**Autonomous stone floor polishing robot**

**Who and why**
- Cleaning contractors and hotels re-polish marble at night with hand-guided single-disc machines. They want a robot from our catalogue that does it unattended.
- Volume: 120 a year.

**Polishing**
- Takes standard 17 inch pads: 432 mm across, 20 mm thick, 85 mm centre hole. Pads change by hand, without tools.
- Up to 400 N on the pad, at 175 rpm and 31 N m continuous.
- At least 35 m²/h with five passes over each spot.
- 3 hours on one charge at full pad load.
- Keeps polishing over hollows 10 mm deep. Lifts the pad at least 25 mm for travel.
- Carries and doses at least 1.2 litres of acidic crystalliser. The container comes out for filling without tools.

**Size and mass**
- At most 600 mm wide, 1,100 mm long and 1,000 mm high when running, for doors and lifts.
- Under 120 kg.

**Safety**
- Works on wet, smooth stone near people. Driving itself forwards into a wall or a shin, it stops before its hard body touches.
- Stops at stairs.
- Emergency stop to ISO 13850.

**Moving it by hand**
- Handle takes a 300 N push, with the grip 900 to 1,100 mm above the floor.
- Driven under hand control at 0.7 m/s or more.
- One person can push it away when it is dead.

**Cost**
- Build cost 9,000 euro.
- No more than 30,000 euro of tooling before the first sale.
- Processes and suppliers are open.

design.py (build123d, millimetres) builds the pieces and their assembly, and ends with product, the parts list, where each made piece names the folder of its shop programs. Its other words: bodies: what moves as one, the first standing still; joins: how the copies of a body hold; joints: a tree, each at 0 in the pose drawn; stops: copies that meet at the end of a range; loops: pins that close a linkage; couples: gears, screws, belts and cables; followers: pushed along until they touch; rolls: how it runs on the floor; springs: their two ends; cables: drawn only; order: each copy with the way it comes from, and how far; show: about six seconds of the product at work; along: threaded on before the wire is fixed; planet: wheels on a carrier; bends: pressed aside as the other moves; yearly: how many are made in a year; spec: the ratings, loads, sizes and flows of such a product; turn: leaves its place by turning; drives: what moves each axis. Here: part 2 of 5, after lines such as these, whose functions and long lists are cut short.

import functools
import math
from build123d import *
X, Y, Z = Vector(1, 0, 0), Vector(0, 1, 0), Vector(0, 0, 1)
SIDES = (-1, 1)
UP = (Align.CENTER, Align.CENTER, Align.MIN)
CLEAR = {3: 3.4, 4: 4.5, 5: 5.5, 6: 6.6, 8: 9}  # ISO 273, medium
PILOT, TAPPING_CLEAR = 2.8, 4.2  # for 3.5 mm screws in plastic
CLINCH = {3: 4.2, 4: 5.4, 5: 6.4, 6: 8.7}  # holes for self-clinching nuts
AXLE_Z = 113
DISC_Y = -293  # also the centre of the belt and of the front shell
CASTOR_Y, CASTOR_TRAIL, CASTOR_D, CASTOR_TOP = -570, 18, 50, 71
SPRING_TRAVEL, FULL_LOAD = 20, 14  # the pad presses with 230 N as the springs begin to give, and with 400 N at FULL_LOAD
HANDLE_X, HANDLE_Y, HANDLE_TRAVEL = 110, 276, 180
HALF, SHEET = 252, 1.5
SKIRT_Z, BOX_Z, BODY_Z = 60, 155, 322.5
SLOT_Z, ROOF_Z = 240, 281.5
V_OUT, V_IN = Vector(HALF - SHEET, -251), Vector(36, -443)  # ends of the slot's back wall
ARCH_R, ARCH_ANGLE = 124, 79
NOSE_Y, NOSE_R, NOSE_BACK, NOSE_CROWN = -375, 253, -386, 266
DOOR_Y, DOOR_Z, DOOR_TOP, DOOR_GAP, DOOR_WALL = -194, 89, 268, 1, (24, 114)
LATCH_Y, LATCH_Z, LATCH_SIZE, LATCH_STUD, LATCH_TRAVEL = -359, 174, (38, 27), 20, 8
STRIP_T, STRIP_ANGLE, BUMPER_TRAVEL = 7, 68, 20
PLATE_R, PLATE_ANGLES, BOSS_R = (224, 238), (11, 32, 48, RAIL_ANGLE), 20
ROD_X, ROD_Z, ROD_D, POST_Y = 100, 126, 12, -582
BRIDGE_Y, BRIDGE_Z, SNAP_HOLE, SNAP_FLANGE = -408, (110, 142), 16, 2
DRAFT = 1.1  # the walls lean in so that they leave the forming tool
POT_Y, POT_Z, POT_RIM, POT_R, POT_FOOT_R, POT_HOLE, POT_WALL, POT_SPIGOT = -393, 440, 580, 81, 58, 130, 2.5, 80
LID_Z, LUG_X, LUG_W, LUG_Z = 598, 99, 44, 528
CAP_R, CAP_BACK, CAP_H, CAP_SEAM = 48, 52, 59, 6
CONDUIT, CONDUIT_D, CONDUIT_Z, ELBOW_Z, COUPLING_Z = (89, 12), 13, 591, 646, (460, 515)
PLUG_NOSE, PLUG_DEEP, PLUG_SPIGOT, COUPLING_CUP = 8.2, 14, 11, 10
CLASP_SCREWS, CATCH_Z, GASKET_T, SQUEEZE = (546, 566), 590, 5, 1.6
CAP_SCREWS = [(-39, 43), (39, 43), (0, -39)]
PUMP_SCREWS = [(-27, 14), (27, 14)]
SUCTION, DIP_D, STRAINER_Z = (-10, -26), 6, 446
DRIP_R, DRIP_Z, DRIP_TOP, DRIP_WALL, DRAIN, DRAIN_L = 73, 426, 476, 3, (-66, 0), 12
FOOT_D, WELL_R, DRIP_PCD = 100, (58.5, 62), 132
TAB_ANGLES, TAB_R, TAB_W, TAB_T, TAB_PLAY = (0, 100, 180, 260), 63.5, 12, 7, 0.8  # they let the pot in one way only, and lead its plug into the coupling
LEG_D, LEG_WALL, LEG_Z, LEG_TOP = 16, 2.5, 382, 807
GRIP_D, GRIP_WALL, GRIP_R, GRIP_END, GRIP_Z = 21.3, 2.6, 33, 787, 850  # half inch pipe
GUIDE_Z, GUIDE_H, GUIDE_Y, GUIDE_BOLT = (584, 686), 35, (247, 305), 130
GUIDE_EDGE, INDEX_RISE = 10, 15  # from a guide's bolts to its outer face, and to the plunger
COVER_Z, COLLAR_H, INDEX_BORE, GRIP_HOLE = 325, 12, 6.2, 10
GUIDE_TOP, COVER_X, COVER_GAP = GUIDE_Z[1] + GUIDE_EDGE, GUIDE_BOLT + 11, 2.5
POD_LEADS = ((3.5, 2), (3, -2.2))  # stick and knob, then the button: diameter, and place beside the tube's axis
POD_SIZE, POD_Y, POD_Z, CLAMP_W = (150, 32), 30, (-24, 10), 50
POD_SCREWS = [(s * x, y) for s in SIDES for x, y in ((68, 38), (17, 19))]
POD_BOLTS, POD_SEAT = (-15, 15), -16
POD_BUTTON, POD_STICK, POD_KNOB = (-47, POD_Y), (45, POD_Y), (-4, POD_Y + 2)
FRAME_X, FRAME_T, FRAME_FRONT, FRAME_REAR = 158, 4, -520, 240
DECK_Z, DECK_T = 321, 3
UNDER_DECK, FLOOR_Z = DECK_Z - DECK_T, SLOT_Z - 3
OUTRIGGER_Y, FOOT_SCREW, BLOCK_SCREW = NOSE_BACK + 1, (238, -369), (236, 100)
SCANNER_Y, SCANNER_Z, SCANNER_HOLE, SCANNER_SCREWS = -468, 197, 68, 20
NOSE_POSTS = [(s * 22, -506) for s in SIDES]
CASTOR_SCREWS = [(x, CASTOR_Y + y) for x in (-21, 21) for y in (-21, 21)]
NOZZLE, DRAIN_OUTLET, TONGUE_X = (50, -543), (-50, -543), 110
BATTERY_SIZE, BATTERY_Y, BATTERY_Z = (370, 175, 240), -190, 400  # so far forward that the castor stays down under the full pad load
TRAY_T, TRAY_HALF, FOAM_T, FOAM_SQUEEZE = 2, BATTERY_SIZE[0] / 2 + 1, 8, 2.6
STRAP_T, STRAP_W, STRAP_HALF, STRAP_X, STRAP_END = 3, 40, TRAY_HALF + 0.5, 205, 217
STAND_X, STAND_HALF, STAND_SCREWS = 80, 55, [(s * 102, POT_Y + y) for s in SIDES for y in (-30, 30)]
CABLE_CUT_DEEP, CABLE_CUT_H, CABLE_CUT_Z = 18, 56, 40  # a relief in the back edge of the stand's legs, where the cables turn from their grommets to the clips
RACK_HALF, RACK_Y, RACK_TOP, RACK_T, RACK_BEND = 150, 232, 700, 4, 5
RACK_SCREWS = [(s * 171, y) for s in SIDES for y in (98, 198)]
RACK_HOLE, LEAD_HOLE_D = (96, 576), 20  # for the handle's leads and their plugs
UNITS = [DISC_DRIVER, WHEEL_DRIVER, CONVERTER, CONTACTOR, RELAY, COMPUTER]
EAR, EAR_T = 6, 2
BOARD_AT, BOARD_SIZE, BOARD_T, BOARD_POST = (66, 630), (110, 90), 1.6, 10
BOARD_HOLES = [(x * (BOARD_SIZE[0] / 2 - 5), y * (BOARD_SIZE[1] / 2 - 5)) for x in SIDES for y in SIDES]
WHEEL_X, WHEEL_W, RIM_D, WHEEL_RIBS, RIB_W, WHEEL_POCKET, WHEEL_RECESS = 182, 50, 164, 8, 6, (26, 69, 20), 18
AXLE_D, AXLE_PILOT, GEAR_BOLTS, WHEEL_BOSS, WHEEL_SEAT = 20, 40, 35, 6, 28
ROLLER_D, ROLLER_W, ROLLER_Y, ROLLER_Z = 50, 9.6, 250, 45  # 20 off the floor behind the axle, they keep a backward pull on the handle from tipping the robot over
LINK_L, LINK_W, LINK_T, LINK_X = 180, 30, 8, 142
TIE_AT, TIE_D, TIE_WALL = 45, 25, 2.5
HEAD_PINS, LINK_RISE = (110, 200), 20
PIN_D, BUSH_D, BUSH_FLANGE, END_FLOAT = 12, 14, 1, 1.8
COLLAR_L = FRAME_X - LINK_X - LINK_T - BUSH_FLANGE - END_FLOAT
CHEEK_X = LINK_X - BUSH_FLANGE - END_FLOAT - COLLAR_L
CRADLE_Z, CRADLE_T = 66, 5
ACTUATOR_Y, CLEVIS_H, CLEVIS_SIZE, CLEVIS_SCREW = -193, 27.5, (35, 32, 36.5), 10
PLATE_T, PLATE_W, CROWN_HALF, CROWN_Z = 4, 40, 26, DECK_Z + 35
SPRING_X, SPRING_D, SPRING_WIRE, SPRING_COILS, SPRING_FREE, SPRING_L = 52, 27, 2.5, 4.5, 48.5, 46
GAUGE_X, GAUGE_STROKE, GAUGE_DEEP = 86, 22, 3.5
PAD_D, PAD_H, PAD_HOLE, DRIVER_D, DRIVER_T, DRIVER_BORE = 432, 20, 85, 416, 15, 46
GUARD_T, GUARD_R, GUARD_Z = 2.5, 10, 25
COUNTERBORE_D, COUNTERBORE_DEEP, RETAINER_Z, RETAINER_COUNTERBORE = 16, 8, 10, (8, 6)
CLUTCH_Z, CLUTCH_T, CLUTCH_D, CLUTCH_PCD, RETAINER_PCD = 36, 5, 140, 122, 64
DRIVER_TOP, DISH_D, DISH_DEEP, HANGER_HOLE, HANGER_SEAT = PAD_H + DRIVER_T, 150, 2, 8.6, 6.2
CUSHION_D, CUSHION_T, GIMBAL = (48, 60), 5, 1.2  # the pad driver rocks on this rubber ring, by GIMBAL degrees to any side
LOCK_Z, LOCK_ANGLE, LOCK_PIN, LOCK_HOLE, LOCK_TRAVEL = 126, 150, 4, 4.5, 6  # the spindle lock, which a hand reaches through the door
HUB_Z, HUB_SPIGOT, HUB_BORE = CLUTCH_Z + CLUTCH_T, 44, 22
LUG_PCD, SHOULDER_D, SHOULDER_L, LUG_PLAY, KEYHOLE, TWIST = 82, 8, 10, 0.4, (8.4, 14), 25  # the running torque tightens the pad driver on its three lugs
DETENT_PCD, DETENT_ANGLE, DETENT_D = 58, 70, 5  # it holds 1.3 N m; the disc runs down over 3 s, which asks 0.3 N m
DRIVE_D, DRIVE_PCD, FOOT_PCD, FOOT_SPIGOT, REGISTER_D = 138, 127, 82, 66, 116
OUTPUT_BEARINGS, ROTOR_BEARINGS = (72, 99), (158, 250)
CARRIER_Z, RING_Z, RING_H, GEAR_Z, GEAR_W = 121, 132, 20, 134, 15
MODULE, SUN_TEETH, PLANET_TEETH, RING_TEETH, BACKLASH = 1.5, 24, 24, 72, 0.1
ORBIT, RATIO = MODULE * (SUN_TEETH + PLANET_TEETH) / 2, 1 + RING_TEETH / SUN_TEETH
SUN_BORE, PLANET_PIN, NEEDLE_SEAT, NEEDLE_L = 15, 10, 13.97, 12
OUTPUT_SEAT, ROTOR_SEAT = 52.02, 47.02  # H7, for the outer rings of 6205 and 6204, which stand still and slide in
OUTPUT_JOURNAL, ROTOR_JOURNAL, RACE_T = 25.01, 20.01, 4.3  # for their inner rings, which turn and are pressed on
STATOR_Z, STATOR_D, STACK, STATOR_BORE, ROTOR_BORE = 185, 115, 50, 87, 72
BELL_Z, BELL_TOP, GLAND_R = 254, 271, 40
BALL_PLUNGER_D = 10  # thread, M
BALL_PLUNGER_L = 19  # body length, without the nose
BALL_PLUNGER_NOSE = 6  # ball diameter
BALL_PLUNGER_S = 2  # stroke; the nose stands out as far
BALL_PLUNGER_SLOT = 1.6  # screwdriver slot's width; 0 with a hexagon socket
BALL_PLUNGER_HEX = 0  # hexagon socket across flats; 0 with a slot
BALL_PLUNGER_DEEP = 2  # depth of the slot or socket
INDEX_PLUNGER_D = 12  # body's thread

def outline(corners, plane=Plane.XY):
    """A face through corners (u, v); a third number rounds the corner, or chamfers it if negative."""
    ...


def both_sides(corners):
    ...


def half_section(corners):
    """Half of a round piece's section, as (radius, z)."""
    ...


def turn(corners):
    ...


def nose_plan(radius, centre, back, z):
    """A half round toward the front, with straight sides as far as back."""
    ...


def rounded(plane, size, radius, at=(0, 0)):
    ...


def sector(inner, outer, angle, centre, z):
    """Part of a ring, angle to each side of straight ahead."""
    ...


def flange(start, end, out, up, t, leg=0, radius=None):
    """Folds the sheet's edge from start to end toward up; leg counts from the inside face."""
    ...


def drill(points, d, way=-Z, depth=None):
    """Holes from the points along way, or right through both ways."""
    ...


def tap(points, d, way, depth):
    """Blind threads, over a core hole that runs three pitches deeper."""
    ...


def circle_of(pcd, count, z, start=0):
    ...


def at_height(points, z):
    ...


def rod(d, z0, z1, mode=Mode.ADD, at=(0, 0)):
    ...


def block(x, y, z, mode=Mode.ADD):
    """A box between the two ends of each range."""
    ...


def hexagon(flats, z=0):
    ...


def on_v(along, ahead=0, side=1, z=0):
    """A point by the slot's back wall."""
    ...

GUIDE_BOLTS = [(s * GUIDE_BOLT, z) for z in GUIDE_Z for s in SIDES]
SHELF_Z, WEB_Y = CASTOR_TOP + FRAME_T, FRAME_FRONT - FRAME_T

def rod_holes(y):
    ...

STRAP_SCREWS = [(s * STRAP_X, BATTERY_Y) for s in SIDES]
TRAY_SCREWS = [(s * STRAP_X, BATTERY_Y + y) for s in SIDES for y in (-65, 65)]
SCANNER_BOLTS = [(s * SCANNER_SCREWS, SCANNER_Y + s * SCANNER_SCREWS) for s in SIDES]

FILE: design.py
def make_castor_bridge():
    """A web across the frame's front, with a seat for the scanner and a tongue for the castor, whose two ears stop the bumper."""
    t, r, x = FRAME_T, 7.5, FRAME_X + FRAME_T
    low, high, root, ear = SHELF_Z + r, SCANNER_Z - t - r, WEB_Y - r, POST_Y + BOSS_R + BUMPER_TRAVEL
    with BuildPart() as bridge:
        extrude(outline(both_sides([(x, low), (x, high, 5)]), Plane.XZ.offset(-FRAME_FRONT)), amount=t)
        flange((-TONGUE_X, WEB_Y, low), (TONGUE_X, WEB_Y, low), -Z, -Y, t, radius=r)
        flange((-45, FRAME_FRONT, high), (45, FRAME_FRONT, high), Z, Y, t, SCANNER_Y + 30 - FRAME_FRONT, r)
        extrude(outline(both_sides([(TONGUE_X, root), (TONGUE_X, ear, 4), (68, ear, 4), (62, -554, 6), (34, -556, 6), (34, CASTOR_Y - 30, 4)]), Plane.XY.offset(CASTOR_TOP)), amount=t)
        for s in SIDES:
            extrude(rounded(Plane.XZ.offset(-FRAME_FRONT), (44, 44), 15, (s * 50, 142)), amount=t, mode=Mode.SUBTRACT)
        drill(rod_holes(WEB_Y), SNAP_HOLE, Y, t)
        for d, points in ((CLEAR[5], CASTOR_SCREWS), (10, [NOZZLE, DRAIN_OUTLET])):
            drill(at_height(points, CASTOR_TOP), d, Z, t)
        for d, points in ((CLEAR[4], SCANNER_BOLTS), (4, NOSE_POSTS)):
            drill(at_height(points, SCANNER_Z), d, -Z, t)
    return bridge.part


ARCH_W = HALF - SHEET - 0.5 - FRAME_X - FRAME_T


def make_wheel_arch():
    with BuildPart() as arch:
        extrude(sector(ARCH_R, ARCH_R + SHEET, ARCH_ANGLE, 0, 0), amount=ARCH_W)
    return arch.part


def make_left_outrigger():
    """It carries the side panel's foot, the nose's edge and the slot's floor."""
    t, x, y = 3, FRAME_X + FRAME_T, OUTRIGGER_Y + 3
    low = SKIRT_Z + SHEET + 2 * t
    with BuildPart() as plate:
        edge = [(x, FLOOR_Z), (HALF - SHEET, FLOOR_Z), (HALF - SHEET, low + 6), (246, low + 3), (246, low), (216, low), (216, 116, 15), (x, 116)]
        extrude(outline(edge, Plane.XZ.offset(-y)), amount=t)
        flange((216, y, low), (246, y, low), -Z, Y, t, 22)
        drill([(*FOOT_SCREW, SKIRT_Z)], CLINCH[4], Z, 6)
        drill([(BLOCK_SCREW[0], y, BLOCK_SCREW[1])], TAPPING_CLEAR, -Y, t)
    return plate.part


def make_right_outrigger():
    left = make_left_outrigger()
    with BuildPart() as plate:
        add(mirror(left, Plane.YZ, mode=Mode.PRIVATE))
        block((-HALF + 6.5, -HALF + 12.5), (OUTRIGGER_Y, OUTRIGGER_Y + 3), (LATCH_Z - 9, LATCH_Z + 9), Mode.SUBTRACT)  # keeper of the door's latch
    return plate.part


def make_left_slot_floor():
    with BuildPart() as floor:
        extrude(outline([(HALF - SHEET, NOSE_BACK + 0.3), (HALF - SHEET, V_OUT.Y + 6), on_v(6, -6), on_v(206, -6), (on_v(206, -6).X, NOSE_BACK + 0.3)], Plane.XY.offset(FLOOR_Z)), amount=SLOT_Z - FLOOR_Z)
    return floor.part


def make_right_slot_floor():
    past = DOOR_WALL[1] + 2
    with BuildPart() as floor:
        edge = [(8 - HALF, NOSE_BACK + 0.3), (8 - HALF, NOSE_BACK + 2.3), on_v(past, 2, -1), on_v(past, -6, -1), on_v(206, -6, -1), (-on_v(206, -6).X, NOSE_BACK + 0.3)]
        extrude(outline(edge, Plane.XY.offset(FLOOR_Z)), amount=SLOT_Z - FLOOR_Z)
    return floor.part


def hat(half, high, foot, t):
    """Section of a bent bridge that stands on two feet; half and high are inside sizes."""
    outer = [(foot, t), (half + t, t, t), (half + t, high + t, 2 * t)]
    inner = [(foot, 0), (half, 0, 2 * t), (half, high, t)]
    return outline([*both_sides(outer), *reversed(both_sides(inner))], Plane.XZ)


def make_battery_tray():
    """A bridge over the pad springs and the cable runs."""
    t, top, y = TRAY_T, BATTERY_Z - DECK_Z, BATTERY_SIZE[1] / 2 + 0.5 - TRAY_T
    with BuildPart() as tray:
        extrude(hat(TRAY_HALF - t, top - t, STRAP_END, t), amount=y, both=True)
        for s in SIDES:
            flange((-140, s * y, top), (140, s * y, top), s * Y, Z, t, 24)
        extrude(rounded(Plane.XY.offset(top), (250, 120), 20), amount=-t, mode=Mode.SUBTRACT)
        for d, points in ((CLEAR[6], STRAP_SCREWS), (CLEAR[5], TRAY_SCREWS)):
            drill([(u, v - BATTERY_Y, 0) for u, v in points], d)
    return tray.part


STRAP_Z, FOAM_Z = DECK_Z + TRAY_T, BATTERY_Z + BATTERY_SIZE[2] - FOAM_SQUEEZE
STRAP_H = FOAM_Z + FOAM_T - STRAP_Z


def make_battery_strap():
    with BuildPart() as strap:
        extrude(hat(STRAP_HALF, STRAP_H, STRAP_END, STRAP_T), amount=STRAP_W / 2, both=True)
        drill([(x, 0, 0) for x, _ in STRAP_SCREWS], CLEAR[6])
    return strap.part


def make_strap_pad():
    """Foam rubber, which the strap squeezes by a third."""
    with BuildPart() as pad:
        extrude(rounded(Plane.XY, (300, 36), 3), amount=FOAM_T)
    return pad.part


DRIP_SCREWS = circle_of(DRIP_PCD, 4, DRIP_Z, 45)


def make_canister_stand():
    with BuildPart() as stand:
        extrude(hat(STAND_X, DRIP_Z - DECK_Z - SHEET, STAND_X + 32, SHEET), amount=STAND_HALF, both=True)
        extrude(rounded(Plane.YZ, (2 * CABLE_CUT_DEEP, CABLE_CUT_H), 8, (STAND_HALF, CABLE_CUT_Z)), amount=STAND_X + 2 * SHEET, both=True, mode=Mode.SUBTRACT)
        drill([(x, y - POT_Y, 0) for x, y in STAND_SCREWS], CLEAR[5])
        drill(DRIP_SCREWS, TAPPING_CLEAR)
        drill([(*DRAIN, 0)], 12)
    return stand.part


def unit_screws(unit):
    x, z, w, h, _ = unit
    return [(x + s * (w / 2 - 8), z + s * (h / 2 + EAR)) for s in SIDES]


UNIT_SCREWS = [p for unit in UNITS for p in unit_screws(unit)]
BOARD_POSTS = [(BOARD_AT[0] + x, BOARD_AT[1] + y) for x, y in BOARD_HOLES]


def make_rack():
    """It carries the electrics on its face and the handle on its back."""
    t, r, y = RACK_T, RACK_BEND, RACK_Y - RACK_T
    fold, low = RACK_HALF - t - r, DECK_Z + t + r
    with BuildPart() as rack:
        block((-fold, fold), (y, RACK_Y), (low + 6, RACK_TOP))
        for s in SIDES:
            flange((s * fold, y, low + 6), (s * fold, y, RACK_TOP), s * X, -Y, t, radius=r)
            cheek = [(y - r, low + 6), (y - r, RACK_TOP), (y - 40, RACK_TOP, 10), (80, low + 40, 20), (80, low), (y - 16, low), (y - 10, low + 6)]
            extrude(outline(cheek, Plane.YZ.offset(s * (RACK_HALF - t / 2))), amount=t / 2, both=True)
            flange((s * RACK_HALF, 80, low), (s * RACK_HALF, y - 16, low), -Z, s * X, t, 36, r)
        drill(at_height(RACK_SCREWS, DECK_Z), CLEAR[6], Z, t)
        for d, points in ((CLINCH[4], UNIT_SCREWS), (CLINCH[3], BOARD_POSTS), (CLINCH[6], GUIDE_BOLTS), (LEAD_HOLE_D, [RACK_HOLE])):
            drill([(x, y, z) for x, z in points], d, Y, t)
    return rack.part


# Disc drive, built about its own axis at its height above the floor. The gears run in grease

KEY_W, KEY_L, KEY_SEAT, KEY_WAY = 6, 28, 3.5, 3  # DIN 6885, in both hubs
SUN_KEY_W, SUN_KEY_L, SUN_KEY_SEAT, SUN_KEY_WAY = 5, 12, 3, 2.5
HUB_SEAT, HUB_FLANGE, HUB_KEY_Z, CARRIER_T, GEAR_TOP = 36, HUB_Z + 14, 54, 12, GEAR_Z + GEAR_W
SPIGOT_Z, LUG_SEAT = 25, HUB_Z + SHOULDER_L - CLUTCH_T - LUG_PLAY
FOOT_Z, RING_TOP, BELL_T, GROOVE_Z = CRADLE_Z + CRADLE_T, RING_Z + RING_H, 8, OUTPUT_BEARINGS[1] + 15
DRIVE_R, REGISTER_R, SEAL_Z = DRIVE_D / 2, REGISTER_D / 2, 62
FINS_Z, FIN_GAP, FIN_ROOT = range(174, 236, 9), 5, 61
LOWER_CLEVIS_SCREWS = [(0, ACTUATOR_Y - DISC_Y + s * CLEVIS_SCREW) for s in SIDES]
PLANETS = circle_of(2 * ORBIT, 3, 0)

RETAINER_HOLES, HANGERS = circle_of(RETAINER_PCD, 3, RETAINER_Z, 45), circle_of(CLUTCH_PCD, 3, PAD_H, 60)
CARRIER_R, CUSHION_Z = 48, CLUTCH_Z - CUSHION_T
LOCK_HOLES = circle_of(2 * CARRIER_R, 3, LOCK_Z, LOCK_ANGLE)
DRIVE_LUGS, DETENTS = circle_of(LUG_PCD, 3, HUB_Z), circle_of(DETENT_PCD, 3, HUB_Z, DETENT_ANGLE)
LOCKED, OVERRUN = (math.degrees((width - SHOULDER_D) / LUG_PCD) for width in KEYHOLE)  # how far a lug runs past the middle of each end of its keyhole
BALL_SINK = (BALL_PLUNGER_NOSE - math.sqrt(BALL_PLUNGER_NOSE**2 - DETENT_D**2)) / 2
RETAINER_SECTION = [(15, RETAINER_Z), (PAD_HOLE / 2 - 3, RETAINER_Z), (PAD_HOLE / 2 + 0.5, RETAINER_Z + 4), (PAD_HOLE / 2 + 0.5, PAD_H, -0.5), (15, PAD_H)]
HUB_SECTION = [(15, SPIGOT_Z, -0.5), (HUB_SPIGOT / 2 - 0.2, SPIGOT_Z, -4), (HUB_SPIGOT / 2 - 0.2, HUB_Z, 0.5), (49, HUB_Z, -0.5), (49, HUB_FLANGE, -0.5), (17.5, HUB_FLANGE, 2),
               (17.5, OUTPUT_BEARINGS[0], -1.5), (HUB_BORE / 2, OUTPUT_BEARINGS[0], -0.5), (HUB_BORE / 2, HUB_SEAT), (15, HUB_SEAT, 0.5)]
CARRIER_SECTION = [(0, HUB_SEAT + 1), (HUB_BORE / 2 - 0.015, HUB_SEAT + 1, -0.5), (HUB_BORE / 2 - 0.015, OUTPUT_BEARINGS[0] + 1), (OUTPUT_JOURNAL / 2, OUTPUT_BEARINGS[0] + 1, -0.5),
                   (OUTPUT_JOURNAL / 2, GROOVE_Z), (16, GROOVE_Z),
                   (16, CARRIER_Z, 2), (CARRIER_R, CARRIER_Z, -0.5), (CARRIER_R, CARRIER_Z + CARRIER_T, -0.5), (14, CARRIER_Z + CARRIER_T), (14, CARRIER_Z + 7), (0, CARRIER_Z + 7)]
SPACER_SECTION = [(12.6, 0, -0.3), (16, 0, -0.3), (16, 12, -0.3), (12.6, 12, -0.3)]
GEAR_HOUSING_SECTION = [(26, SEAL_Z, -0.5), (FOOT_SPIGOT / 2, SEAL_Z, -0.5), (FOOT_SPIGOT / 2, FOOT_Z), (50, FOOT_Z, -0.5), (50, 100), (57, 112), (57, RING_Z - 12), (DRIVE_R, RING_Z - 12, -0.5),
                        (DRIVE_R, RING_Z, -0.5), (REGISTER_R - 0.02, RING_Z), (REGISTER_R - 0.02, RING_Z + 1.5, -0.3), (50, RING_Z + 1.5), (50, CARRIER_Z - 2), (OUTPUT_SEAT / 2, CARRIER_Z - 2, -0.5),
                        (OUTPUT_SEAT / 2, OUTPUT_BEARINGS[0]), (22, OUTPUT_BEARINGS[0]), (22, SEAL_Z + 7), (26, SEAL_Z + 7)]
RING_TIP = MODULE * (RING_TEETH / 2 - 1)
RING_SECTION = [(RING_TIP, GEAR_Z), (REGISTER_R, GEAR_Z, 0.5), (REGISTER_R, RING_Z, -0.3), (DRIVE_R, RING_Z, -0.5), (DRIVE_R, RING_TOP, -0.5), (REGISTER_R, RING_TOP, -0.3),
                (REGISTER_R, RING_TOP - 2, 0.5), (RING_TIP, RING_TOP - 2)]
WAVE_Z, SHAFT_TOP = ROTOR_BEARINGS[0] - 2.2, ROTOR_BEARINGS[1] + 14
CUP_SECTION = [(19.6, RING_TOP + 1, -0.5), (50, RING_TOP + 1), (50, RING_TOP - 1.5), (REGISTER_R - 0.02, RING_TOP - 1.5, -0.3), (REGISTER_R - 0.02, RING_TOP), (DRIVE_R, RING_TOP, -0.5), (DRIVE_R, BELL_Z, -0.5),
               (STATOR_D / 2 + 0.03, BELL_Z, -0.5), (STATOR_D / 2 + 0.03, STATOR_Z), (56, STATOR_Z), (56, ROTOR_BEARINGS[0] + 14), (ROTOR_SEAT / 2, ROTOR_BEARINGS[0] + 14, -0.5),
               (ROTOR_SEAT / 2, WAVE_Z), (19.6, WAVE_Z)]
BELL_SECTION = [(0, BELL_TOP), (28, BELL_TOP, -1), (28, BELL_Z + BELL_T), (DRIVE_R, BELL_Z + BELL_T, -0.5), (DRIVE_R, BELL_Z, -0.5), (STATOR_D / 2, BELL_Z), (STATOR_D / 2, ROTOR_BEARINGS[1], -0.5),
                (ROTOR_SEAT / 2, ROTOR_BEARINGS[1], -0.5), (ROTOR_SEAT / 2, SHAFT_TOP), (20, SHAFT_TOP), (20, SHAFT_TOP + 2), (0, SHAFT_TOP + 2)]
ROTOR_Z, ROTOR_L = STATOR_Z - 2, STACK + 4
SHAFT_SECTION = [(0, GEAR_Z - 3), (SUN_BORE / 2 - 0.015, GEAR_Z - 3, -0.5), (SUN_BORE / 2 - 0.015, GEAR_TOP), (ROTOR_JOURNAL / 2, GEAR_TOP, -0.5),
                 (ROTOR_JOURNAL / 2, ROTOR_BEARINGS[0] + 14), (13, ROTOR_BEARINGS[0] + 14), (13, ROTOR_Z - 3, 2),
                 (38, ROTOR_Z - 3), (38, ROTOR_Z), (ROTOR_BORE / 2 - 0.02, ROTOR_Z), (ROTOR_BORE / 2 - 0.02, ROTOR_Z + ROTOR_L, -0.5), (13, ROTOR_Z + ROTOR_L, 2), (13, ROTOR_BEARINGS[1]),
                 (ROTOR_JOURNAL / 2, ROTOR_BEARINGS[1]), (ROTOR_JOURNAL / 2, SHAFT_TOP, -0.5), (0, SHAFT_TOP)]
SUN_CLIP, BORE_CLIP = (14.3, GEAR_Z - 1.1, GEAR_Z), (55, GROOVE_Z, GROOVE_Z + 2.15)  # grooves for DIN 471 and 472 rings
PLANET_PIN_SECTION = [(0, CARRIER_Z), (PLANET_PIN / 2, CARRIER_Z, -0.5), (PLANET_PIN / 2, GEAR_TOP + 0.2, 0.5), (9, GEAR_TOP + 0.2), (9, GEAR_TOP + 2.2, -0.3), (0, GEAR_TOP + 2.2)]
LOCK_WAY = X.rotate(Axis.Z, LOCK_ANGLE)
LOCK_AT, LOCK_THREAD = LOCK_WAY * DRIVE_R + Z * LOCK_Z, 18
GUARD_SCREWS = [(p.X, p.Y) for p in circle_of(FOOT_PCD, 6, 0)] + LOWER_CLEVIS_SCREWS


def groove(d, z0, z1, outside=400):
    turn_away = half_section([(d / 2, z0), (outside / 2, z0), (outside / 2, z1), (d / 2, z1)])
    revolve(turn_away, Axis.Z, mode=Mode.SUBTRACT)


def key_plane(shaft, z, deep=KEY_SEAT):
    """The floor of a shaft's keyseat, on its +x side."""
    return Plane((shaft / 2 - deep, 0, z), x_dir=Z, z_dir=X)


def keyway_section(bore, width, deep):
    return outline([(0, -width / 2), (bore / 2 + deep, -width / 2, 0.5), (bore / 2 + deep, width / 2, 0.5), (0, width / 2)])


def keyway(bore, width=KEY_W, deep=KEY_WAY):
    extrude(keyway_section(bore, width, deep), amount=300, both=True, mode=Mode.SUBTRACT)


def twist_slot(width, start, end, z):
    """A slot along the lugs' circle, between two angles."""
    with BuildSketch(Plane.XY.offset(z)) as slot:
        with BuildLine() as arc:
            CenterArc((0, 0), LUG_PCD / 2, start, end - start)
        SlotArc(arc.edge(), width)
    return slot.sketch


def teeth(count, thick, root, tip, z, start=0):
    """Involute teeth at 20 degrees between two radii, thick on the pitch circle."""
    pitch, pressure = MODULE * count / 2, math.radians(20)
    base = pitch * math.cos(pressure)
    foot = max(base, root)

    def flank(r, side, k):
        roll = math.acos(min(base / r, 1))
        half = thick / (2 * pitch) + math.tan(pressure) - pressure - math.tan(roll) + roll
        angle = math.radians(start + k * 360 / count) + side * half
        return r * math.cos(angle), r * math.sin(angle), z

    edges = []
    for k in range(count):
        for side in SIDES:
            edges.append(Edge.make_three_point_arc(*[flank(r, side, k) for r in (foot, (foot + tip) / 2, tip)]))
            if root < foot:
                edges.append(Edge.make_line(flank(root, side, k), flank(foot, side, k)))
        edges.append(Edge.make_three_point_arc(flank(tip, -1, k), flank(tip, 0, k), flank(tip, 1, k)))
        edges.append(Edge.make_three_point_arc(flank(root, 1, k), flank(root, 0, k + 0.5), flank(root, -1, k + 1)))
    return Face(Wire(edges))


def gear_section(count, bore):
    tip = MODULE * (count / 2 + 1)
    return [(bore / 2, 0, -0.3), (tip, 0), (tip, GEAR_W), (bore / 2, GEAR_W, -0.3)]


def spur_gear(count, bore):
    turn(gear_section(count, bore))
    extrude(teeth(count, math.pi * MODULE / 2 - BACKLASH, MODULE * (count / 2 - 1.25), MODULE * (count / 2 + 1.2), 0), amount=GEAR_W, dir=Z, mode=Mode.INTERSECT)


def make_sun_gear():
    with BuildPart() as sun:
        spur_gear(SUN_TEETH, SUN_BORE)
        keyway(SUN_BORE, SUN_KEY_W, SUN_KEY_WAY)
    return sun.part


def make_planet_gear():
    with BuildPart() as planet:
        spur_gear(PLANET_TEETH, NEEDLE_SEAT)
    return planet.part


def ring_gaps():
    return teeth(RING_TEETH, math.pi * MODULE / 2 + BACKLASH, RING_TIP, MODULE * (RING_TEETH / 2 + 1.25), RING_Z, 180 / RING_TEETH)


def make_ring_gear():
    with BuildPart() as ring:
        turn(RING_SECTION)
        extrude(ring_gaps(), amount=RING_H, dir=Z, mode=Mode.SUBTRACT)
        drill(circle_of(DRIVE_PCD, 6, RING_Z), CLEAR[5])
    return ring.part


def make_planet_pin():
    with BuildPart() as pin:
        turn(PLANET_PIN_SECTION)
    return pin.part


def make_planet_carrier():
    with BuildPart() as carrier:
        turn(CARRIER_SECTION)
        drill(PLANETS, PLANET_PIN - 0.03)
        for p in LOCK_HOLES:
            drill([p], LOCK_HOLE, (-p.X, -p.Y, 0), LOCK_TRAVEL + 1)
        tap([(0, 0, HUB_SEAT + 1)], 8, Z, 19)
        extrude(rounded(key_plane(HUB_BORE, HUB_KEY_Z), (KEY_L, KEY_W), KEY_W), amount=KEY_W, mode=Mode.SUBTRACT)
    return carrier.part


def make_bearing_spacer():
    with BuildPart() as spacer:
        turn(SPACER_SECTION)
    return spacer.part


def make_gear_housing():
    with BuildPart() as housing:
        turn(GEAR_HOUSING_SECTION)
        rod(*BORE_CLIP, Mode.SUBTRACT)
        tap(circle_of(FOOT_PCD, 6, FOOT_Z), 6, Z, 15)
        drill(circle_of(DRIVE_PCD, 6, RING_Z), CLEAR[5])
        drill([LOCK_AT], 8, -LOCK_WAY, LOCK_THREAD + 4)
    return housing.part


def make_motor_housing():
    with BuildPart() as housing:
        turn(CUP_SECTION)
        for z in FINS_Z:
            groove(2 * FIN_ROOT, z, z + FIN_GAP)
        tap(circle_of(DRIVE_PCD, 6, RING_TOP), 5, Z, 15)
        tap(circle_of(DRIVE_PCD, 6, BELL_Z), 5, -Z, 10)
    return housing.part


def make_end_bell():
    with BuildPart() as bell:
        turn(BELL_SECTION)
        drill(circle_of(DRIVE_PCD, 6, BELL_Z), CLEAR[5])
        drill([(0, -GLAND_R, BELL_Z)], 16)
    return bell.part


def make_rotor_shaft():
    with BuildPart() as shaft:
        turn(SHAFT_SECTION)
        groove(*SUN_CLIP)
        extrude(rounded(key_plane(SUN_BORE, GEAR_Z + GEAR_W / 2, SUN_KEY_SEAT), (SUN_KEY_L, SUN_KEY_W), SUN_KEY_W), amount=SUN_KEY_W, mode=Mode.SUBTRACT)
    return shaft.part


def make_pad_hub():
    with BuildPart() as hub:
        turn(HUB_SECTION)
        keyway(HUB_BORE)
        drill(DRIVE_LUGS, 6)
        drill(DRIVE_LUGS, SHOULDER_D, Z, LUG_SEAT - HUB_Z)
        drill(DETENTS[:1], BALL_PLUNGER_D)
    return hub.part


def make_clutch_plate():
    """Its keyholes twist onto the hub's lugs, and a sprung ball keeps it there."""
    with BuildPart() as plate:
        rod(CLUTCH_D, CLUTCH_Z, HUB_Z)
        for angle in range(0, 360, 120):
            extrude(twist_slot(KEYHOLE[0], angle - TWIST, angle - LOCKED, CLUTCH_Z), amount=CLUTCH_T, mode=Mode.SUBTRACT)
        for d, points in ((HUB_SPIGOT + 0.6, [(0, 0, 0)]), (KEYHOLE[1], circle_of(LUG_PCD, 3, 0, -TWIST)), (DETENT_D, DETENTS), (HANGER_SEAT, HANGERS)):
            drill(points, d)
    return plate.part


def head_room(angle):
    return twist_slot(15, angle - TWIST - OVERRUN, angle, PAD_H)


def make_pad_driver():
    """It hangs under the clutch plate on three shoulder screws, which turn it, and takes the pad's load on the cushion."""
    with BuildPart() as driver:
        rod(DRIVER_D, PAD_H, DRIVER_TOP)
        rod(DISH_D, DRIVER_TOP - DISH_DEEP, DRIVER_TOP, Mode.SUBTRACT)
        rod(CUSHION_D[1] + 2, CUSHION_Z, DRIVER_TOP, Mode.SUBTRACT)
        extrude([head_room(angle).face() for angle in range(0, 360, 120)], amount=DRIVER_T, dir=Z, mode=Mode.SUBTRACT)
        for d, points in ((DRIVER_BORE, [(0, 0, 0)]), (HANGER_HOLE, HANGERS)):
            drill(points, d)
        drill([(p.X, p.Y, PAD_H) for p in RETAINER_HOLES], PILOT, Z, 10)
        drill(HANGERS, COUNTERBORE_D, Z, COUNTERBORE_DEEP)
    return driver.part


def make_pad_cushion():
    with BuildPart() as cushion:
        rod(CUSHION_D[1], 0, CUSHION_T)
        drill([(0, 0, 0)], CUSHION_D[0])
    return cushion.part


def make_pad_retainer():
    """A cone that centres the pad and grips in its hole; the pad peels off by hand."""
    with BuildPart() as retainer:
        turn(RETAINER_SECTION)
        drill(RETAINER_HOLES, TAPPING_CLEAR)
        drill(RETAINER_HOLES, RETAINER_COUNTERBORE[0], Z, RETAINER_COUNTERBORE[1])
    return retainer.part


def make_disc_guard():
    r, t = PAD_D / 2, GUARD_T
    with BuildPart() as guard:
        turn([(FOOT_SPIGOT / 2 + 0.5, CRADLE_Z), (r, CRADLE_Z, GUARD_R), (r, GUARD_Z), (r - t, GUARD_Z), (r - t, CRADLE_Z - t, GUARD_R - t), (FOOT_SPIGOT / 2 + 0.5, CRADLE_Z - t)])
        drill(at_height(GUARD_SCREWS, CRADLE_Z), 7)
    return guard.part


# Lift

EYE_END = COLLAR_L + BUSH_FLANGE + LINK_T + 2 * END_FLOAT
PIN_L, PIN_CLIP = EYE_END + 3, (11.5, EYE_END, EYE_END + 1.1)
COLLAR_FLATS, POST_FLATS, POST_H = 18, 28, PLATE_T + SPRING_L + 5
LINK_PIN_SECTION = [(0, 0), (COLLAR_FLATS, 0), (COLLAR_FLATS, COLLAR_L), (PIN_D / 2 - 0.02, COLLAR_L), (PIN_D / 2 - 0.02, PIN_L, -0.5), (0, PIN_L)]
POST_SECTION = [(0, 0), (6, 0, -0.5), (6, PLATE_T + SPRING_TRAVEL), (10, PLATE_T + SPRING_TRAVEL, -0.5), (10, PLATE_T + SPRING_L), (POST_FLATS, PLATE_T + SPRING_L), (POST_FLATS, POST_H), (0, POST_H)]
CLEVIS_PIN_SECTION = [(0, -2), (5, -2, -0.3), (5, 0), (2.97, 0), (2.97, CLEVIS_SIZE[0] + 3, -0.5), (0, CLEVIS_SIZE[0] + 3)]
CLEVIS_CLIP, CLEVIS_GAP, CLEVIS_FLOOR = (5, CLEVIS_SIZE[0] + 0.2, CLEVIS_SIZE[0] + 0.95), 20.4, 16


def make_cradle():
    t, front, rear = CRADLE_T, -62, ACTUATOR_Y - DISC_Y + 18
    fold, root = CHEEK_X - 2 * t, FOOT_Z + t
    with BuildPart() as cradle:
        extrude(outline(both_sides([(fold, front), (fold, 62), (25, rear, 10)]), Plane.XY.offset(CRADLE_Z)), amount=t)
        for s in SIDES:
            flange((s * fold, front, FOOT_Z), (s * fold, 62, FOOT_Z), s * X, Z, t)
            cheek = both_sides([(62, root), (62, root + 14, 10), (20, HEAD_PINS[1] + 16, 12)])
            extrude(outline(cheek, Plane.YZ.offset(s * (CHEEK_X - t / 2))), amount=t / 2, both=True)
        drill([(0, 0, z) for z in HEAD_PINS], CLEAR[6], X)
        drill([(0, 0, 0)], FOOT_SPIGOT + 0.4)
        drill(at_height(GUARD_SCREWS, 0), CLEAR[6])
    return cradle.part


def make_lift_link():
    with BuildPart() as link:
        extrude(rounded(Plane.XY, (LINK_L + LINK_W, LINK_W), LINK_W, (LINK_L / 2, 0)), amount=LINK_T)
        drill([(0, 0, 0), (LINK_L, 0, 0)], BUSH_D)
    return link.part


def make_tie_tube():
    """It makes the two lower links rise together."""
    with BuildPart() as tube:
        rod(TIE_D, -LINK_X, LINK_X)
        drill([(0, 0, 0)], TIE_D - 2 * TIE_WALL)
    return tube.part


def make_link_pin():
    with BuildPart() as pin:
        extrude(hexagon(COLLAR_FLATS), amount=PIN_L)
        revolve(half_section(LINK_PIN_SECTION), Axis.Z, mode=Mode.INTERSECT)
        groove(*PIN_CLIP)
        tap([(0, 0, 0)], 6, Z, 11)
    return pin.part


def make_clevis():
    _, d, h = CLEVIS_SIZE
    with BuildPart() as clevis:
        Box(*CLEVIS_SIZE, align=UP)
        block((-CLEVIS_GAP / 2, CLEVIS_GAP / 2), (-d, d), (CLEVIS_FLOOR, h), Mode.SUBTRACT)
        drill([(0, 0, CLEVIS_H)], 6, X)
        drill([(0, s * CLEVIS_SCREW, 0) for s in SIDES], 6)
    return clevis.part

def make_spring_plate():
    """A bridge over the deck's window; the actuator hangs under its crown, and the springs press on its feet."""
    left, right = GAUGE_X + 18, -SPRING_X - 18
    with BuildPart() as plate:
        extrude(hat(CROWN_HALF, CROWN_Z - DECK_Z, left, PLATE_T), amount=PLATE_W / 2, both=True)
        extrude(rounded(Plane.XY, (left - right, PLATE_W), 8, ((left + right) / 2, 0)), amount=2 * PLATE_W, mode=Mode.INTERSECT)
        for d, points in ((12.5, [(s * SPRING_X, 0) for s in SIDES]), (CLEAR[6], [(0, s * CLEVIS_SCREW) for s in SIDES]), (18, [(GAUGE_X, 0)])):
            drill(at_height(points, 0), d)
    return plate.part


def make_spring_post():
    with BuildPart() as post:
        extrude(hexagon(POST_FLATS), amount=POST_H)
        revolve(half_section(POST_SECTION), Axis.Z, mode=Mode.INTERSECT)
        tap([(0, 0, 0)], 6, Z, 15)
    return post.part


def make_pad_spring():
    with BuildPart() as spring:
        rod(SPRING_D, 0, SPRING_L)
        drill([(0, 0, 0)], SPRING_D - 2 * SPRING_WIRE)
    return spring.part


# Wheels, built about the axle with the inner face at z = 0

WHEEL_SECTION = [(AXLE_D / 2, -WHEEL_BOSS, -0.5), (WHEEL_POCKET[0], -WHEEL_BOSS, -0.5), (WHEEL_POCKET[0], 0), (RIM_D / 2, 0, -1), (RIM_D / 2, WHEEL_W, -1), (WHEEL_RECESS, WHEEL_W, -1), (WHEEL_RECESS, WHEEL_SEAT), (AXLE_D / 2, WHEEL_SEAT)]


def wheel_pocket():
    inner, outer, _ = WHEEL_POCKET
    with BuildSketch(Plane.XY.offset(WHEEL_W)) as pocket:
        Circle(outer)
        Circle(inner, mode=Mode.SUBTRACT)
        for angle, align in ((0, Align.MAX), (360 / WHEEL_RIBS, Align.MIN)):
            with Locations(Rot(Z=angle) * Pos(0, RIB_W / 2 * (-1 if angle else 1))):
                Rectangle(RIM_D, RIM_D, align=(Align.CENTER, align), mode=Mode.SUBTRACT)
        fillet(pocket.vertices(), 3.5)
    return pocket.sketch


def make_wheel_centre():
    inner, outer, deep = WHEEL_POCKET
    with BuildPart() as wheel:
        turn(WHEEL_SECTION)
        extrude([wheel_pocket().face().rotate(Axis.Z, k * 360 / WHEEL_RIBS) for k in range(WHEEL_RIBS)], amount=deep, dir=-Z, mode=Mode.SUBTRACT)
        groove(2 * inner, 0, deep, 2 * outer)
        keyway(AXLE_D)
    return wheel.part


def make_tyre():
    bore, step = RIM_D / 2 + 0.05, 97
    with BuildPart() as tyre:
        turn([(bore, 0), (step - 2, 0), (step, 1), (AXLE_Z, 2, 7), (AXLE_Z, WHEEL_W - 2, 7), (step, WHEEL_W - 1), (step - 2, WHEEL_W), (bore, WHEEL_W)])
    return tyre.part


def make_rear_roller():
    """It turns on a shoulder screw."""
    bore = SHOULDER_D / 2 + 0.1
    with BuildPart() as roller:
        turn([(bore, 0), (ROLLER_D / 2, 0, -1), (ROLLER_D / 2, ROLLER_W, -1), (bore, ROLLER_W)])
    return roller.part


# Handle

def make_handle_grip():
    x, rise = HANDLE_X, GRIP_END - GRIP_Z
    with BuildPart() as grip:
        with BuildLine(Plane.XZ):
            FilletPolyline((-x, rise), (-x, 0), (x, 0), (x, rise), radius=GRIP_R)
        with BuildSketch(Plane((-x, 0, rise))):
            Circle(GRIP_D / 2)
            Circle(GRIP_D / 2 - GRIP_WALL, mode=Mode.SUBTRACT)
        sweep()
        drill([(0, 0, 0)], GRIP_HOLE, Y, GRIP_D)  # for the pod's leads
        drill([(x, 0, 0) for x in POD_BOLTS], 3, -Z, GRIP_D)
    return grip.part


INDEX_Z = GUIDE_Z[0] + INDEX_RISE
INDEX_HOLES = (INDEX_Z, INDEX_Z - HANDLE_TRAVEL)  # in a leg's back, so that the plunger is out of the housing's way; neither stops in the upper guide, where the leg bends most


def make_handle_leg():
    with BuildPart() as leg:
        rod(LEG_D, LEG_Z, LEG_TOP)
        drill([(0, 0, LEG_Z)], LEG_D - 2 * LEG_WALL)
        drill([(0, 0, z) for z in INDEX_HOLES], INDEX_BORE, Y, LEG_D)
    return leg.part


GUIDE_FRONT, GUIDE_BACK = (y - HANDLE_Y for y in GUIDE_Y)
GUIDE_BORE, GUIDE_X = LEG_D + 0.4, COVER_X - SHEET - 0.1


def guide_plan():
    return rounded(Plane.XY, (2 * GUIDE_X, GUIDE_BACK - GUIDE_FRONT), 3, (0, (GUIDE_FRONT + GUIDE_BACK) / 2))


def make_handle_guide():
    with BuildPart() as guide:
        extrude(guide_plan().moved(Pos(0, 0, -GUIDE_EDGE)), amount=GUIDE_H)
        drill([(s * HANDLE_X, 0, 0) for s in SIDES], GUIDE_BORE)
        drill([(s * GUIDE_BOLT, 0, 0) for s in SIDES], CLEAR[6], Y)
        drill([(HANDLE_X, 0, INDEX_RISE)], INDEX_PLUNGER_D, Y, GUIDE_BACK)
    return guide.part


def make_handle_cover():
    """It shuts in the legs and the loop of the pod's leads, and fills the housing's notch."""
    t, y, half, top = SHEET, GUIDE_Y[1], COVER_X - 2 * SHEET, GUIDE_TOP
    reach = y - GUIDE_Y[0]
    with BuildPart() as cover:
        block((-half, half), (y, y + t), (COVER_Z + t, top))
        for s in SIDES:
            flange((s * half, y, COVER_Z + 6), (s * half, y, top), s * X, -Y, t, reach)
        flange((4 - half, y, COVER_Z + t), (half - 4, y, COVER_Z + t), -Z, -Y, t, reach)
        drill([(x, y, z) for x, z in GUIDE_BOLTS], CLEAR[6], Y, t)
        drill([(HANDLE_X, y, INDEX_Z)], 12.5, Y, t)
    return cover.part


def pod_half(side):
    """The control pod's upper or lower half, about the grip's axis."""
    (w, d), (low, high), wall = POD_SIZE, POD_Z, 2.5
    with BuildPart() as pod:
        extrude(rounded(Plane.XY.offset(low), (w, d), 5, (0, POD_Y)), amount=high - low)
        fillet(pod.edges().group_by(Axis.Z)[0] + pod.edges().group_by(Axis.Z)[-1], 1.5)
        extrude(outline([(-16, POD_SEAT, 9), (-16, 19, -9), (20, 19, 3), (26, high), (26, POD_SEAT)], Plane.YZ), amount=CLAMP_W / 2, both=True)
        extrude(rounded(Plane.XY.offset(low + wall), (w - 2 * wall, d - 2 * wall), 2.5, (0, POD_Y)), amount=high - low - 2 * wall, mode=Mode.SUBTRACT)
        for at in POD_SCREWS:
            rod(9, low + 1, high - 1, at=at)
        drill([(0, 0, 0)], GRIP_D, X)
        drill([(0, 0, 0)], GRIP_HOLE + 3.5, Y, POD_Y)
        drill([(x, 0, 0) for x in POD_BOLTS], CLEAR[3], -Z, 20)
        split(bisect_by=Plane.XY, keep=Keep.TOP if side > 0 else Keep.BOTTOM)
        drill(at_height(POD_SCREWS, 0), *((PILOT, Z, high - 1.2) if side > 0 else (TAPPING_CLEAR,)))
        for d, at in ((8.3, POD_BUTTON), (12.3, POD_STICK)) if side > 0 else ((8.3, POD_KNOB),):
            drill([(*at, 0)], d)
    return pod.part


def make_pod_top():
    return pod_half(1)


def make_pod_bottom():
    return pod_half(-1)


# Canister, built about its own axis

LID_SEAT, LID_T = POT_RIM + GASKET_T - SQUEEZE, 3


@functools.cache
def pot_body(inset):
    """The pot as a solid, inset from its outer skin."""
    spigot, lean, top = POT_SPIGOT / 2, math.tan(math.radians(DRAFT)), POT_RIM + 12
    side = [(spigot - 1, POT_Z - 8, 4), (spigot, POT_Z, 0.5), (POT_FOOT_R - 1.3, POT_Z, 6), (POT_FOOT_R, 504, 10), (POT_R - 54 * lean, 526, 14), (POT_R + 12 * lean, top)]
    with BuildPart() as body:
        with BuildSketch(Plane.XZ):
            add(outline(both_sides(side)))
            if inset:
                offset(amount=-inset, kind=Kind.INTERSECTION)
            split(bisect_by=Plane.YZ)
        revolve()
    return body.part


def make_canister_pot():
    with BuildPart() as pot:
        add(pot_body(0))
        add(pot_body(POT_WALL), mode=Mode.SUBTRACT)
        split(bisect_by=Plane.XY.offset(POT_RIM), keep=Keep.BOTTOM)
    return pot.part


DRIP_FLOOR = DRIP_Z + DRIP_WALL


def make_canister_foot():
    """Glued under the pot; its tabs slide straight down the slots of the drip tray's well"""
    with BuildPart() as foot:
        rod(FOOT_D, DRIP_FLOOR, POT_Z)
        tab = outline([(0, -TAB_W / 2), (TAB_R, -TAB_W / 2, 1.5), (TAB_R, TAB_W / 2, 1.5), (0, TAB_W / 2)], Plane.XY.offset(POT_Z))
        for angle in TAB_ANGLES:
            extrude(tab.rotate(Axis.Z, angle), amount=-TAB_T)
        rod(POT_SPIGOT + 1.5, DRIP_FLOOR, POT_Z, Mode.SUBTRACT)
    return foot.part


def make_drip_tray():
    """It lies under both holes of the recess, drains to the floor, and holds the pot in its well and the coupling beside it"""
    ear, half = Vector(CONDUIT), (TAB_W + TAB_PLAY) / 2
    with BuildPart() as tray:
        for inset, low, mode in ((0, DRIP_Z, Mode.ADD), (DRIP_WALL, DRIP_FLOOR, Mode.SUBTRACT)):
            with BuildSketch(Plane.XY.offset(low)):
                Circle(DRIP_R - inset)
                SlotCenterPoint(ear / 2, ear, 36 - 2 * inset)
            extrude(amount=DRIP_TOP - low, mode=mode)
        turn([(WELL_R[0], DRIP_FLOOR), (WELL_R[1], DRIP_FLOOR), (WELL_R[1], DRIP_TOP), (WELL_R[0], DRIP_TOP, -1.5)])
        slot = outline(both_sides([(half, DRIP_FLOOR), (half, DRIP_TOP - 12), (half + 5, DRIP_TOP)]), Plane.YZ.offset(FOOT_D / 2))
        for angle in TAB_ANGLES:
            extrude(slot.rotate(Axis.Z, angle), amount=TAB_R - FOOT_D / 2, mode=Mode.SUBTRACT)
        for p in DRIP_SCREWS:
            rod(11, DRIP_Z, POT_Z + 1, at=(p.X, p.Y))
        drill(DRIP_SCREWS, PILOT, Z, 13)
        rod(CONDUIT_D + 6, DRIP_Z, DRIP_TOP, at=CONDUIT)
        drill([(*CONDUIT, COUPLING_Z[0])], CONDUIT_D + 0.2, Z, DRIP_TOP - COUPLING_Z[0])
        drill([(*CONDUIT, 0)], CONDUIT_D - 2)
        rod(6.4, DRIP_Z - DRAIN_L, DRIP_Z, at=DRAIN)  # for a hose of 6 mm bore
        drill([(*DRAIN, 0)], 4)
    return tray.part


def make_canister_lug():
    with BuildPart() as lug:
        extrude(rounded(Plane.XY.offset(LUG_Z), (40, LUG_W), 3, (LUG_X - 20, 0)), amount=POT_RIM - LUG_Z)
        add(pot_body(0), mode=Mode.SUBTRACT)
        for s in SIDES:
            block((70, CONDUIT[0]), (s * CONDUIT[1] - 7, s * CONDUIT[1] + 7), (LUG_Z, POT_RIM), Mode.SUBTRACT)
            drill([(CONDUIT[0], s * CONDUIT[1], LUG_Z)], CONDUIT_D + 1)
        drill([(LUG_X, 0, z) for z in CLASP_SCREWS], PILOT, -X, 13)
    return lug.part


def make_canister_gasket():
    with BuildPart() as gasket:
        rod(2 * POT_R, 0, GASKET_T)
        drill([(0, 0, 0)], 2 * POT_R - 8)
    return gasket.part


def make_canister_lid():
    spigot = POT_R - 4.3
    with BuildPart() as lid:
        rod(2 * POT_R, LID_SEAT, LID_Z)
        for z in (586, 591):
            groove(2 * POT_R - 1.2, z, z + 1)
        extrude(rounded(Plane.XY.offset(LID_SEAT), (2 * LUG_X, LUG_W), 3), amount=LID_Z - LID_SEAT)
        chamfer(lid.edges().group_by(Axis.Z)[-1], 1)
        block((-LUG_X - 5, LUG_X + 5), (-5, 5), (LID_SEAT, CATCH_Z))
        rod(2 * spigot, POT_RIM - 5, LID_SEAT)
        rod(2 * spigot - 5, POT_RIM - 5, LID_Z - LID_T, Mode.SUBTRACT)
        for at in PUMP_SCREWS:
            rod(9, LID_Z - 13, LID_Z, at=at)
        drill(at_height(PUMP_SCREWS, LID_Z), PILOT, -Z, 11.5)
        for d, points in ((TAPPING_CLEAR, CAP_SCREWS), (DIP_D, [SUCTION]), (PLUG_SPIGOT + 0.1, [CONDUIT]), (1.5, [(20, 36)])):  # the last is its vent
            drill(at_height(points, LID_Z), d)
        drill([(*CONDUIT, LID_Z)], CONDUIT_D, -Z, LID_Z - CONDUIT_Z)
    return lid.part


def make_pump_cap():
    wall, top = 2.5, LID_Z + CAP_H
    with BuildPart() as cap:
        for inset, mode in ((0, Mode.ADD), (wall, Mode.SUBTRACT)):
            extrude(nose_plan(CAP_R - inset, 0, CAP_BACK - inset, LID_Z), amount=CAP_H - inset, mode=mode)
        fillet(cap.edges().filter_by(Axis.Z).group_by(Axis.Y)[-1], 4)
        fillet(cap.edges().group_by(Axis.Z)[-1], 2)
        with BuildSketch(Plane.XY.offset(top - CAP_SEAM)):
            Rectangle(3 * CAP_R, 3 * CAP_BACK)
            add(nose_plan(CAP_R - 0.5, 0, CAP_BACK - 0.5, 0), mode=Mode.SUBTRACT)
        extrude(amount=0.8, mode=Mode.SUBTRACT)
        for x, y in CAP_SCREWS:
            rod(14, LID_Z, top - 1, at=(x, y))
        drill(at_height(CAP_SCREWS, LID_Z), PILOT, Z, 12)
        drill([(8 * i, 8 * j, top) for i in range(-2, 3) for j in range(-2, 3)], 3, -Z, wall)
        drill([(CAP_R - 8, CONDUIT[1], ELBOW_Z)], 10.3, X, 10)
    return cap.part


# Control board

def make_control_board():
    with BuildPart() as board:
        Box(*BOARD_SIZE, BOARD_T, align=UP)
        drill(at_height(BOARD_HOLES, 0), 3.2)
    return board.part


# Standard parts

def socket(flats, top, deep):
    extrude(hexagon(flats, top), amount=-deep, mode=Mode.SUBTRACT)


@functools.cache
def make_cap_screw(d, length):
    head, key = {3: (5.5, 2.5), 4: (7, 3), 5: (8.5, 4), 6: (10, 5), 8: (13, 6)}[d]
    with BuildPart() as screw:
        turn([(0, -length), (d / 2, -length, -d / 10), (d / 2, 0), (head / 2, 0), (head / 2, d, -d / 10), (0, d)])
        socket(key, d, 0.55 * d)
    return screw.part


@functools.cache
def make_button_screw(d, length):
    head, high, key = {3: (5.7, 1.65, 2), 4: (7.6, 2.2, 2.5), 5: (9.5, 2.75, 3), 6: (10.5, 3.3, 4)}[d]
    with BuildPart() as screw:
        turn([(0, -length), (d / 2, -length, -d / 10), (d / 2, 0), (head / 2, 0), (head / 2, 0.2 * high), (0.3 * head, high, d / 3), (0, high)])
        socket(key, high, 0.6 * high)
    return screw.part


@functools.cache
def make_tapping_screw(length):
    with BuildPart() as screw:
        turn([(0, -length), (0.35, -length), (1.75, 2.8 - length), (1.75, 0), (3.3, 0), (3.3, 2.9, 1.3), (0, 2.9)])
        with Locations(Pos(0, 0, 2.9), Pos(0, 0, 2.9) * Rot(Z=90)):
            Box(3.6, 0.8, 3.6, mode=Mode.SUBTRACT)
    return screw.part


@functools.cache
def make_nut(d, flats, high):
    with BuildPart() as nut:
        extrude(hexagon(flats), amount=high)
        drill([(0, 0, 0)], d)
    return nut.part


@functools.cache
def make_ring(bore, d, high):
    """A washer, shim, needle cup, collar or bearing ring."""
    with BuildPart() as ring:
        rod(d, 0, high)
        drill([(0, 0, 0)], bore)
    return ring.part


@functools.cache
def make_inner_ring(bore, w):
    r = bore / 2 + RACE_T
    return make_turned((bore / 2, 0), (r, 0), (r, w / 4), (r + 2, w / 4), (r + 2, w - w / 4), (r, w - w / 4), (r, w), (bore / 2, w))


@functools.cache
def make_outer_ring(bore, d, w):
    r, edge = bore / 2 + RACE_T, w / 4 - 0.02
    return make_turned((d / 2, 0), (r + 0.25, 0), (r + 0.25, edge), (r + 2.02, edge), (r + 2.02, w - edge), (r + 0.25, w - edge), (r + 0.25, w), (d / 2, w))


@functools.cache
def make_circlip(bore, d, high, gap):
    with BuildPart() as clip:
        add(make_ring(bore, d, high))
        block((-gap / 2, gap / 2), (-d, 0), (0, high), Mode.SUBTRACT)
    return clip.part


STANDOFFS = {3: (5.5, 6), 4: (7, 8), 6: (10, 10)}  # across flats, stud


@functools.cache
def make_standoff(d, length):
    flats, stud = STANDOFFS[d]
    with BuildPart() as standoff:
        extrude(hexagon(flats), amount=length)
        rod(d, -stud, 0)
        drill([(0, 0, length)], d, -Z, 2 * d)
    return standoff.part


@functools.cache
def make_turned(*corners):
    """A bought part that is round, from half its section."""
    with BuildPart() as part:
        turn(corners)
    return part.part


def make_clinch_nut(d):
    across, high = {3: (6.3, 1.5), 4: (7.9, 2), 5: (8.7, 2), 6: (11, 4)}[d]
    return make_turned((d / 2, -0.9), (CLINCH[d] / 2, -0.9), (CLINCH[d] / 2, 0), (across / 2, 0), (across / 2, high), (d / 2, high))


def make_grommet(hole, bore, across, wall):
    r = hole / 2
    return make_turned((bore / 2, 2, 0.7), (across / 2, 2, 0.7), (across / 2, 0), (r, 0), (r, -wall), (r + min(1.2, hole / 20), -wall), (r, -wall - 2), (bore / 2, -wall - 2, 0.7))


def make_lead_bush():
    with BuildPart() as bush:
        turn([(0, -2), (7.5, -2, 1), (7.5, 0), (5.7, 0), (5.7, 10, -0.8), (0, 10)])
        for d, aside in POD_LEADS:
            drill([(0, aside, 0)], d)
    return bush.part


def make_snap_bush():
    bore, r = ROD_D / 2 + 0.25, SNAP_HOLE / 2 - 0.05
    return make_turned((bore, SNAP_FLANGE, -0.4), (10, SNAP_FLANGE), (10, 0), (r, 0), (r, -FRAME_T - 0.1), (r + 0.5, -FRAME_T - 0.1), (r - 0.5, -FRAME_T - 4), (bore, -FRAME_T - 4, -0.4))


def make_shoulder_screw():
    r, top = SHOULDER_D / 2 - 0.015, SHOULDER_L + 5.5
    with BuildPart() as screw:
        turn([(0, -11), (3, -11, -0.6), (3, -2.6), (2.3, -2.6), (2.3, 0), (r, 0, -0.25), (r, SHOULDER_L), (6.5, SHOULDER_L), (6.5, top, -0.5), (0, top)])
        socket(4, top, 3.3)
    return screw.part


def make_ball_plunger_body():
    r = BALL_PLUNGER_NOSE / 2
    lip = 0.12 * r
    mouth = math.sqrt(r * r - max(0, r - BALL_PLUNGER_S - lip) ** 2) + 0.02
    with BuildPart() as body:
        with Locations((0, 0, -BALL_PLUNGER_L / 2)):
            Cylinder(BALL_PLUNGER_D / 2, BALL_PLUNGER_L)
        chamfer(body.edges().filter_by(GeomType.CIRCLE), 0.08 * BALL_PLUNGER_D)
        with Locations((0, 0, -lip / 2)):
            Cylinder(mouth, lip, mode=Mode.SUBTRACT)  # rolled in, keeps the ball
        with Locations((0, 0, -lip - 0.3 * BALL_PLUNGER_L)):
            Cylinder(r + 0.05, 0.6 * BALL_PLUNGER_L, mode=Mode.SUBTRACT)  # room for the spring
        if BALL_PLUNGER_SLOT:
            with Locations((0, 0, BALL_PLUNGER_DEEP / 2 - BALL_PLUNGER_L)):
                Box(2 * BALL_PLUNGER_D, BALL_PLUNGER_SLOT, BALL_PLUNGER_DEEP, mode=Mode.SUBTRACT)
        else:
            with BuildSketch(Plane.XY.offset(-BALL_PLUNGER_L)):
                RegularPolygon(BALL_PLUNGER_HEX / 2, 6, major_radius=False)
            extrude(amount=BALL_PLUNGER_DEEP, mode=Mode.SUBTRACT)
    return body.part
